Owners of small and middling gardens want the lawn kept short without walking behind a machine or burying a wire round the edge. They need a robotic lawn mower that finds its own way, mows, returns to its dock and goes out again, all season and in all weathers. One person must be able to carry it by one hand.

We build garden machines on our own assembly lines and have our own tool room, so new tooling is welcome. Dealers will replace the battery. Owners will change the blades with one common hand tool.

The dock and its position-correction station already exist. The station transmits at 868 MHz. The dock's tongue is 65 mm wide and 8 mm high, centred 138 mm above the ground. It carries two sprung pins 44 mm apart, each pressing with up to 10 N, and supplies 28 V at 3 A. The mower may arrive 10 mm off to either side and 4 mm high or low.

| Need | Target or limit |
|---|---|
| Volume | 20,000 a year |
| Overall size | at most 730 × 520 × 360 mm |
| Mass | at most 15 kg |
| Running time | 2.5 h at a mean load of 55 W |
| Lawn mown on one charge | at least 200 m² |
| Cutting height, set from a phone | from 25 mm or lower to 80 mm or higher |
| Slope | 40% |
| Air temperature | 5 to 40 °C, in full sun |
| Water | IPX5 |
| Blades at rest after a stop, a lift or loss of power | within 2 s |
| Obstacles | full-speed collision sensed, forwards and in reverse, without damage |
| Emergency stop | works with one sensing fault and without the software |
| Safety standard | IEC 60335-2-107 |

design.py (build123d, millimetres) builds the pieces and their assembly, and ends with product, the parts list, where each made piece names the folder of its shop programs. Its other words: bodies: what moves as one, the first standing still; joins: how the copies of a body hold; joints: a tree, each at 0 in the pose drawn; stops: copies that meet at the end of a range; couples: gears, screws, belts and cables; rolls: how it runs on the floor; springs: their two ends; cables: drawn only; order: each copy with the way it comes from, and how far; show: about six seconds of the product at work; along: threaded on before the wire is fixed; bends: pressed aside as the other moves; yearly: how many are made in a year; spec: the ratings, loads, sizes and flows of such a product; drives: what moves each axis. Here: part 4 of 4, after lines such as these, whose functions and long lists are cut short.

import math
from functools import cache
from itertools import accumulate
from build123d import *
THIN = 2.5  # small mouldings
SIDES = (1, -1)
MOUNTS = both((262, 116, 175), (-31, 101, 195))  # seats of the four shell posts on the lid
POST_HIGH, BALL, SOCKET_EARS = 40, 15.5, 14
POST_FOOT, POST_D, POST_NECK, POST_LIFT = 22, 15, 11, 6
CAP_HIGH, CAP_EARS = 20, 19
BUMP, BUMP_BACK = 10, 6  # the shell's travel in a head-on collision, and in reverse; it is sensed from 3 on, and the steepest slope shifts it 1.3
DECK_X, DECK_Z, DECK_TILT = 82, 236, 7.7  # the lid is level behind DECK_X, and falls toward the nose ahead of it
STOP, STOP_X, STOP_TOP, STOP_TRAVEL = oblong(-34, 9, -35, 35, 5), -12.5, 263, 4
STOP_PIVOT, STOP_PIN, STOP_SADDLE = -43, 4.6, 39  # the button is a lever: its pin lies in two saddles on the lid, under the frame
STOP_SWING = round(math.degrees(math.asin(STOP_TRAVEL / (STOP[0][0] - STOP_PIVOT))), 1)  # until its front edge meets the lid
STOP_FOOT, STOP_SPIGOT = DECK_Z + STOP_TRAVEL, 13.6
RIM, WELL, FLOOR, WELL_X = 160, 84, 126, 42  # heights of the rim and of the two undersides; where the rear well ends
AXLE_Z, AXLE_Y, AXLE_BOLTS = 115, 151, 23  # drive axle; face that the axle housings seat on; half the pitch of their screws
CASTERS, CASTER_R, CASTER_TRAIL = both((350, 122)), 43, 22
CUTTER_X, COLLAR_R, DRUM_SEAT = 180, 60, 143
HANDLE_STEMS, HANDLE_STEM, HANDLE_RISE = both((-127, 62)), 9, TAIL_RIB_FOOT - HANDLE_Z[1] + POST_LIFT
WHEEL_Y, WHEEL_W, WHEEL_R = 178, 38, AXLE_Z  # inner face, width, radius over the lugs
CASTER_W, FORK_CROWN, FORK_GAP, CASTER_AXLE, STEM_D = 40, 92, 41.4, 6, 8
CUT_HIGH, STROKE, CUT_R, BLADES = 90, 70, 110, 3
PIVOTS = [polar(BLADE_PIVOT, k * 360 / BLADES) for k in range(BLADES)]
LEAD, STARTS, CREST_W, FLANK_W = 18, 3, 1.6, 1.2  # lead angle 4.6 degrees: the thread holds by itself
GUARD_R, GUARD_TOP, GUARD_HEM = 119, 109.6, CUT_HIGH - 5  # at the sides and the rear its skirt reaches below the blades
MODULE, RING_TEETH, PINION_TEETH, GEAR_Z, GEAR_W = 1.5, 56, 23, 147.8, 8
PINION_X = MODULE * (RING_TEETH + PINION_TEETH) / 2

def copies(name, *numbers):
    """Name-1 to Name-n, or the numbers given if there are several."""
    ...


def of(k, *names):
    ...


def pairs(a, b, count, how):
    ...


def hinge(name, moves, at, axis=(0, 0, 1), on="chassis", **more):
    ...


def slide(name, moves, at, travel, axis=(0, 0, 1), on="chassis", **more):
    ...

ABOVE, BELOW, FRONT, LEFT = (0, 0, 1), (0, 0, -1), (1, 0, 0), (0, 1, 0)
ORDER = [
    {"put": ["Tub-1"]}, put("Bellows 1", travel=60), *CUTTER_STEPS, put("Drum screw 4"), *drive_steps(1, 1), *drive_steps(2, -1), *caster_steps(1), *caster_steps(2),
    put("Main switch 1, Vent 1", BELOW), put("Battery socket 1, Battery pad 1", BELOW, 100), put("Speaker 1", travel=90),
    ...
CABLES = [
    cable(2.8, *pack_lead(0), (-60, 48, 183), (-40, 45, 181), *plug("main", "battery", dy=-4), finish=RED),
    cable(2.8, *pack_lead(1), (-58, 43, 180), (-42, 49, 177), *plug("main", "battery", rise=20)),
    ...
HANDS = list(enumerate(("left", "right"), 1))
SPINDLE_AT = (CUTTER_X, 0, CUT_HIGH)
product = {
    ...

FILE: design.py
    "joins": [
        *pairs("Tread", "Wheel", 2, "overmould"), *pairs("Wheel cover", "Wheel", 2, "snap"), *pairs("Lip seal", "Axle housing", 2, "press"),
        *([f"Axle bearing outer-{k + n}", f"Axle housing-{k}", "press"] for k, _ in HANDS for n in (0, 2)),
        *([f"Caster bearing outer-{k}", "Tub-1", "press"] for k in range(1, 5)), *([f"Caster cap-{k}", "Tub-1", "press"] for k, _ in HANDS),
        *pairs("Caster stem", "Caster fork", 2, "press"), *([f"Caster wheel half-{k}", f"Caster wheel half-{k + 2}", "weld"] for k, _ in HANDS),
        *pairs("Post magnet", "Shell post", 4, "press"), ["Motor O-ring-1", "Motor cup-1", "press"], ["Home magnet-1", "Motor cup-1", "glue"],
        *pairs("Contact stud", "Charging contact", 2, "press"),  # clinched: the strip flows into the groove under the stud's flush, ribbed head
        *([f"{name}-{k}", holder, "glue"] for name, holder in (("Stop magnet", "Stop button-1"), ("Bump magnet", "Top trim-1"), ("Key strip", "Lid-1"), ("Buffer", "Tub-1")) for k in (1, 2)),
        *([f"Blade insert-{k}", "Blade disc-1", "press"] for k in range(1, BLADES + 1)),  # set hot, so that the nylon flows into their knurl
        *pairs("Blade screw", "Blade insert", BLADES, "glue"),  # by the locking patch
        ["Snout socket-1", "Lid-1", "snap"], ["Snout plug-1", "Snout socket-1", "press"], ["LoRa antenna-1", "Inner cover-1", "glue"],
        ["Lift pinion-1", "Lift shaft-1", "glue"], ["Battery socket-1", "Tub-1", "snap"], ["Battery pad-1", "Tub-1", "glue"],
        *([f"{bearing} inner-{k + n}", f"{shaft}-{k}", how] for bearing, shaft, how in (("Axle bearing", "Drive shaft", "glue"), ("Caster bearing", "Caster stem", "press")) for k, _ in HANDS for n in (0, 2)),
        *pairs("Shell post", "Post socket", 4, "snap"), ["Hatch gasket-1", "Battery hatch-1", "glue"], ["Main switch-1", "Tub-1", "snap"], ["Vent-1", "Tub-1", "snap"], ["Speaker-1", "Tub-1", "glue"],
        ["Screen window-1", "Lid-1", "glue"], ["Screen-1", "Lid-1", "glue"], ["Antenna-1", "Lid-1", "glue"],
        ["Mirror arm-1", "Inner cover-1", "glue"], ["Mirror-1", "Mirror arm-1", "glue"], *([f"Side lamp-{k}", "Inner cover-1", "glue"] for k in (1, 2)),
        ["Camera bezel-1", "Dome-1", "glue"], ["Camera window-1", "Dome-1", "glue"], *([f"{name}-1", "Camera bezel-1", "glue"] for name in ("Front camera", "Range sensor", "Headlight")),
        ["Vision computer-1", "Vision board-1", "solder"], ["Thermal pad-1", "Heat sink-1", "glue"],
    ],
    "joints": [
        *(hinge(f"{hand} wheel", f"{hand} wheel", (0, side * WHEEL_Y, AXLE_Z), LEFT) for (_, hand), side in zip(HANDS, SIDES)),
        slide("cutting height", "cutter", SPINDLE_AT, [-STROKE, 0]),
        hinge("lift ring", "lift ring", (CUTTER_X, 0, GEAR_Z)),
        hinge("lift pinion", "lift pinion", (CUTTER_X + PINION_X, 0, GEAR_Z)),
        hinge("disc", "disc", SPINDLE_AT, on="cutter"),
        *(hinge(f"blade {k}", f"blade {k}", (CUTTER_X + x, y, CUT_HIGH), on="disc") for k, (x, y) in enumerate(PIVOTS, 1)),
        *(hinge(f"{hand} swivel", f"{hand} fork", (x, y, FORK_CROWN)) for (_, hand), (x, y) in zip(HANDS, CASTERS)),
        *(hinge(f"{hand} caster", f"{hand} caster", (x - CASTER_TRAIL, y, CASTER_R), LEFT, f"{hand} fork") for (_, hand), (x, y) in zip(HANDS, CASTERS)),
        hinge("stop button", "stop button", (STOP_PIVOT, 0, STOP_FOOT), LEFT, range=[0, STOP_SWING]),
        slide("shell lift", "posts", MOUNTS[0], [0, POST_LIFT]),
        slide("handle", "handle", (*HANDLE_STEMS[0], RIM), [0, HANDLE_RISE], after={"shell lift": POST_LIFT}, holds_by="hand"),
        slide("shell bump", "shell", (*MOUNTS[0][:2], MOUNTS[0][2] + 29), [-BUMP, BUMP_BACK], FRONT, "posts", flexes="Shell post-1"),
    ],
    "stops": [
        {"joint": "cutting height", "at": 0, "between": ["Motor cup-1", "Lid-1"]}, {"joint": "cutting height", "at": -STROKE, "between": ["Motor cup-1", "Lift bracket-1"]},
        {"joint": "stop button", "at": 0, "between": ["Stop button-1", "Stop frame-1"]}, {"joint": "stop button", "at": STOP_SWING, "between": ["Stop button-1", "Lid-1"]},
        {"joint": "shell lift", "at": 0, "between": ["Shell post-1", "Lid-1"]}, {"joint": "shell lift", "at": POST_LIFT, "between": ["Shell post-1", "Post cap-1"]},
        {"joint": "shell bump", "at": -BUMP, "between": ["Shell-1", "Buffer-1"]}, {"joint": "shell bump", "at": BUMP_BACK, "between": ["Shell-1", "Lid-1"]},
        {"joint": "handle", "at": 0, "between": ["Handle washer-1", "Tub-1"]}, {"joint": "handle", "at": HANDLE_RISE, "between": ["Handle-1", "Tub-1"]},
    ],
    "bends": [[f"Buffer-{k}", "Shell-1"] for k in (1, 2)],
    "couples": [
        {"follows": "lift ring", "drive": "cutting height", "ratio": -360 / LEAD, "between": ["Lift ring-1", "Motor cup-1"], "starts": STARTS},
        {"follows": "lift pinion", "drive": "lift ring", "ratio": -RING_TEETH / PINION_TEETH, "between": ["Lift pinion-1", "Lift ring-1"]},
    ],
    "drives": [  # speeds at the pack's 21.6 V
        *({"joint": f"{hand} wheel", "by": of(k, "Drive motor", "Drive shaft"), "rated": 5, "peak": 10, "speed": 216} for k, hand in HANDS),
        {"joint": "cutting height", "by": ["Lift motor-1", "Lift shaft-1"], "rated": 50, "peak": 90, "speed": 3.3},  # after the friction of thread and collar
        {"joint": "disc", "by": ["Blade motor-1", "Blade shaft-1"], "rated": 0.2, "peak": 0.26, "speed": 18000},  # held at 3000 rpm by its driver
    ],
    "springs": [
        *({"copy": f"Post spring-{k}", "from": ["posts", [x, y, z + 3]], "to": ["chassis", [x, y, z + CAP_HIGH]]} for k, (x, y, z) in enumerate(MOUNTS, 1)),
        {"copy": "Stop spring-1", "from": ["chassis", [STOP_X, 0, DECK_Z]], "to": ["stop button", [STOP_X, 0, STOP_TOP - THIN]]},
        *({"copy": f"Shell post-{k}", "from": ["posts", [x, y, z]], "to": ["shell", [x, y, z + POST_HIGH]]} for k, (x, y, z) in enumerate(MOUNTS, 1)),
        {"copy": "Bellows-1", "from": ["chassis", [CUTTER_X, 0, DRUM_SEAT]], "to": ["cutter", [CUTTER_X, 0, GUARD_TOP]]},
    ],
    "rolls": {"along": [1, 0, 0], "wheels": [*([f"{hand} wheel", f"Tread-{k}"] for k, hand in HANDS), *([f"{hand} caster", *copies("Caster wheel half", k, k + 2)] for k, hand in HANDS)]},
    "cables": CABLES,
    "order": ORDER,
    "show": [
        {"move": {"cutting height": -60, "disc": 720}, "seconds": 1.5},
        {"move": {"roll": 500, "disc": 4320}, "seconds": 2.5, "steady": True},
        {"move": {"shell bump": -BUMP, "disc": 4680}, "seconds": 0.3},
        {"move": {"shell bump": 0, "roll": 400, "disc": 6120}, "seconds": 1},
        {"move": {"stop button": STOP_SWING}, "seconds": 0.3},
        {"move": {"stop button": 0, "cutting height": 0}, "seconds": 1},
    ],
    "spec": {"size": [657, 467, 318], "grams": 13000, "volts": 21.6, "watts": 55, "ip": 5, "run_hours": 2.5},
}
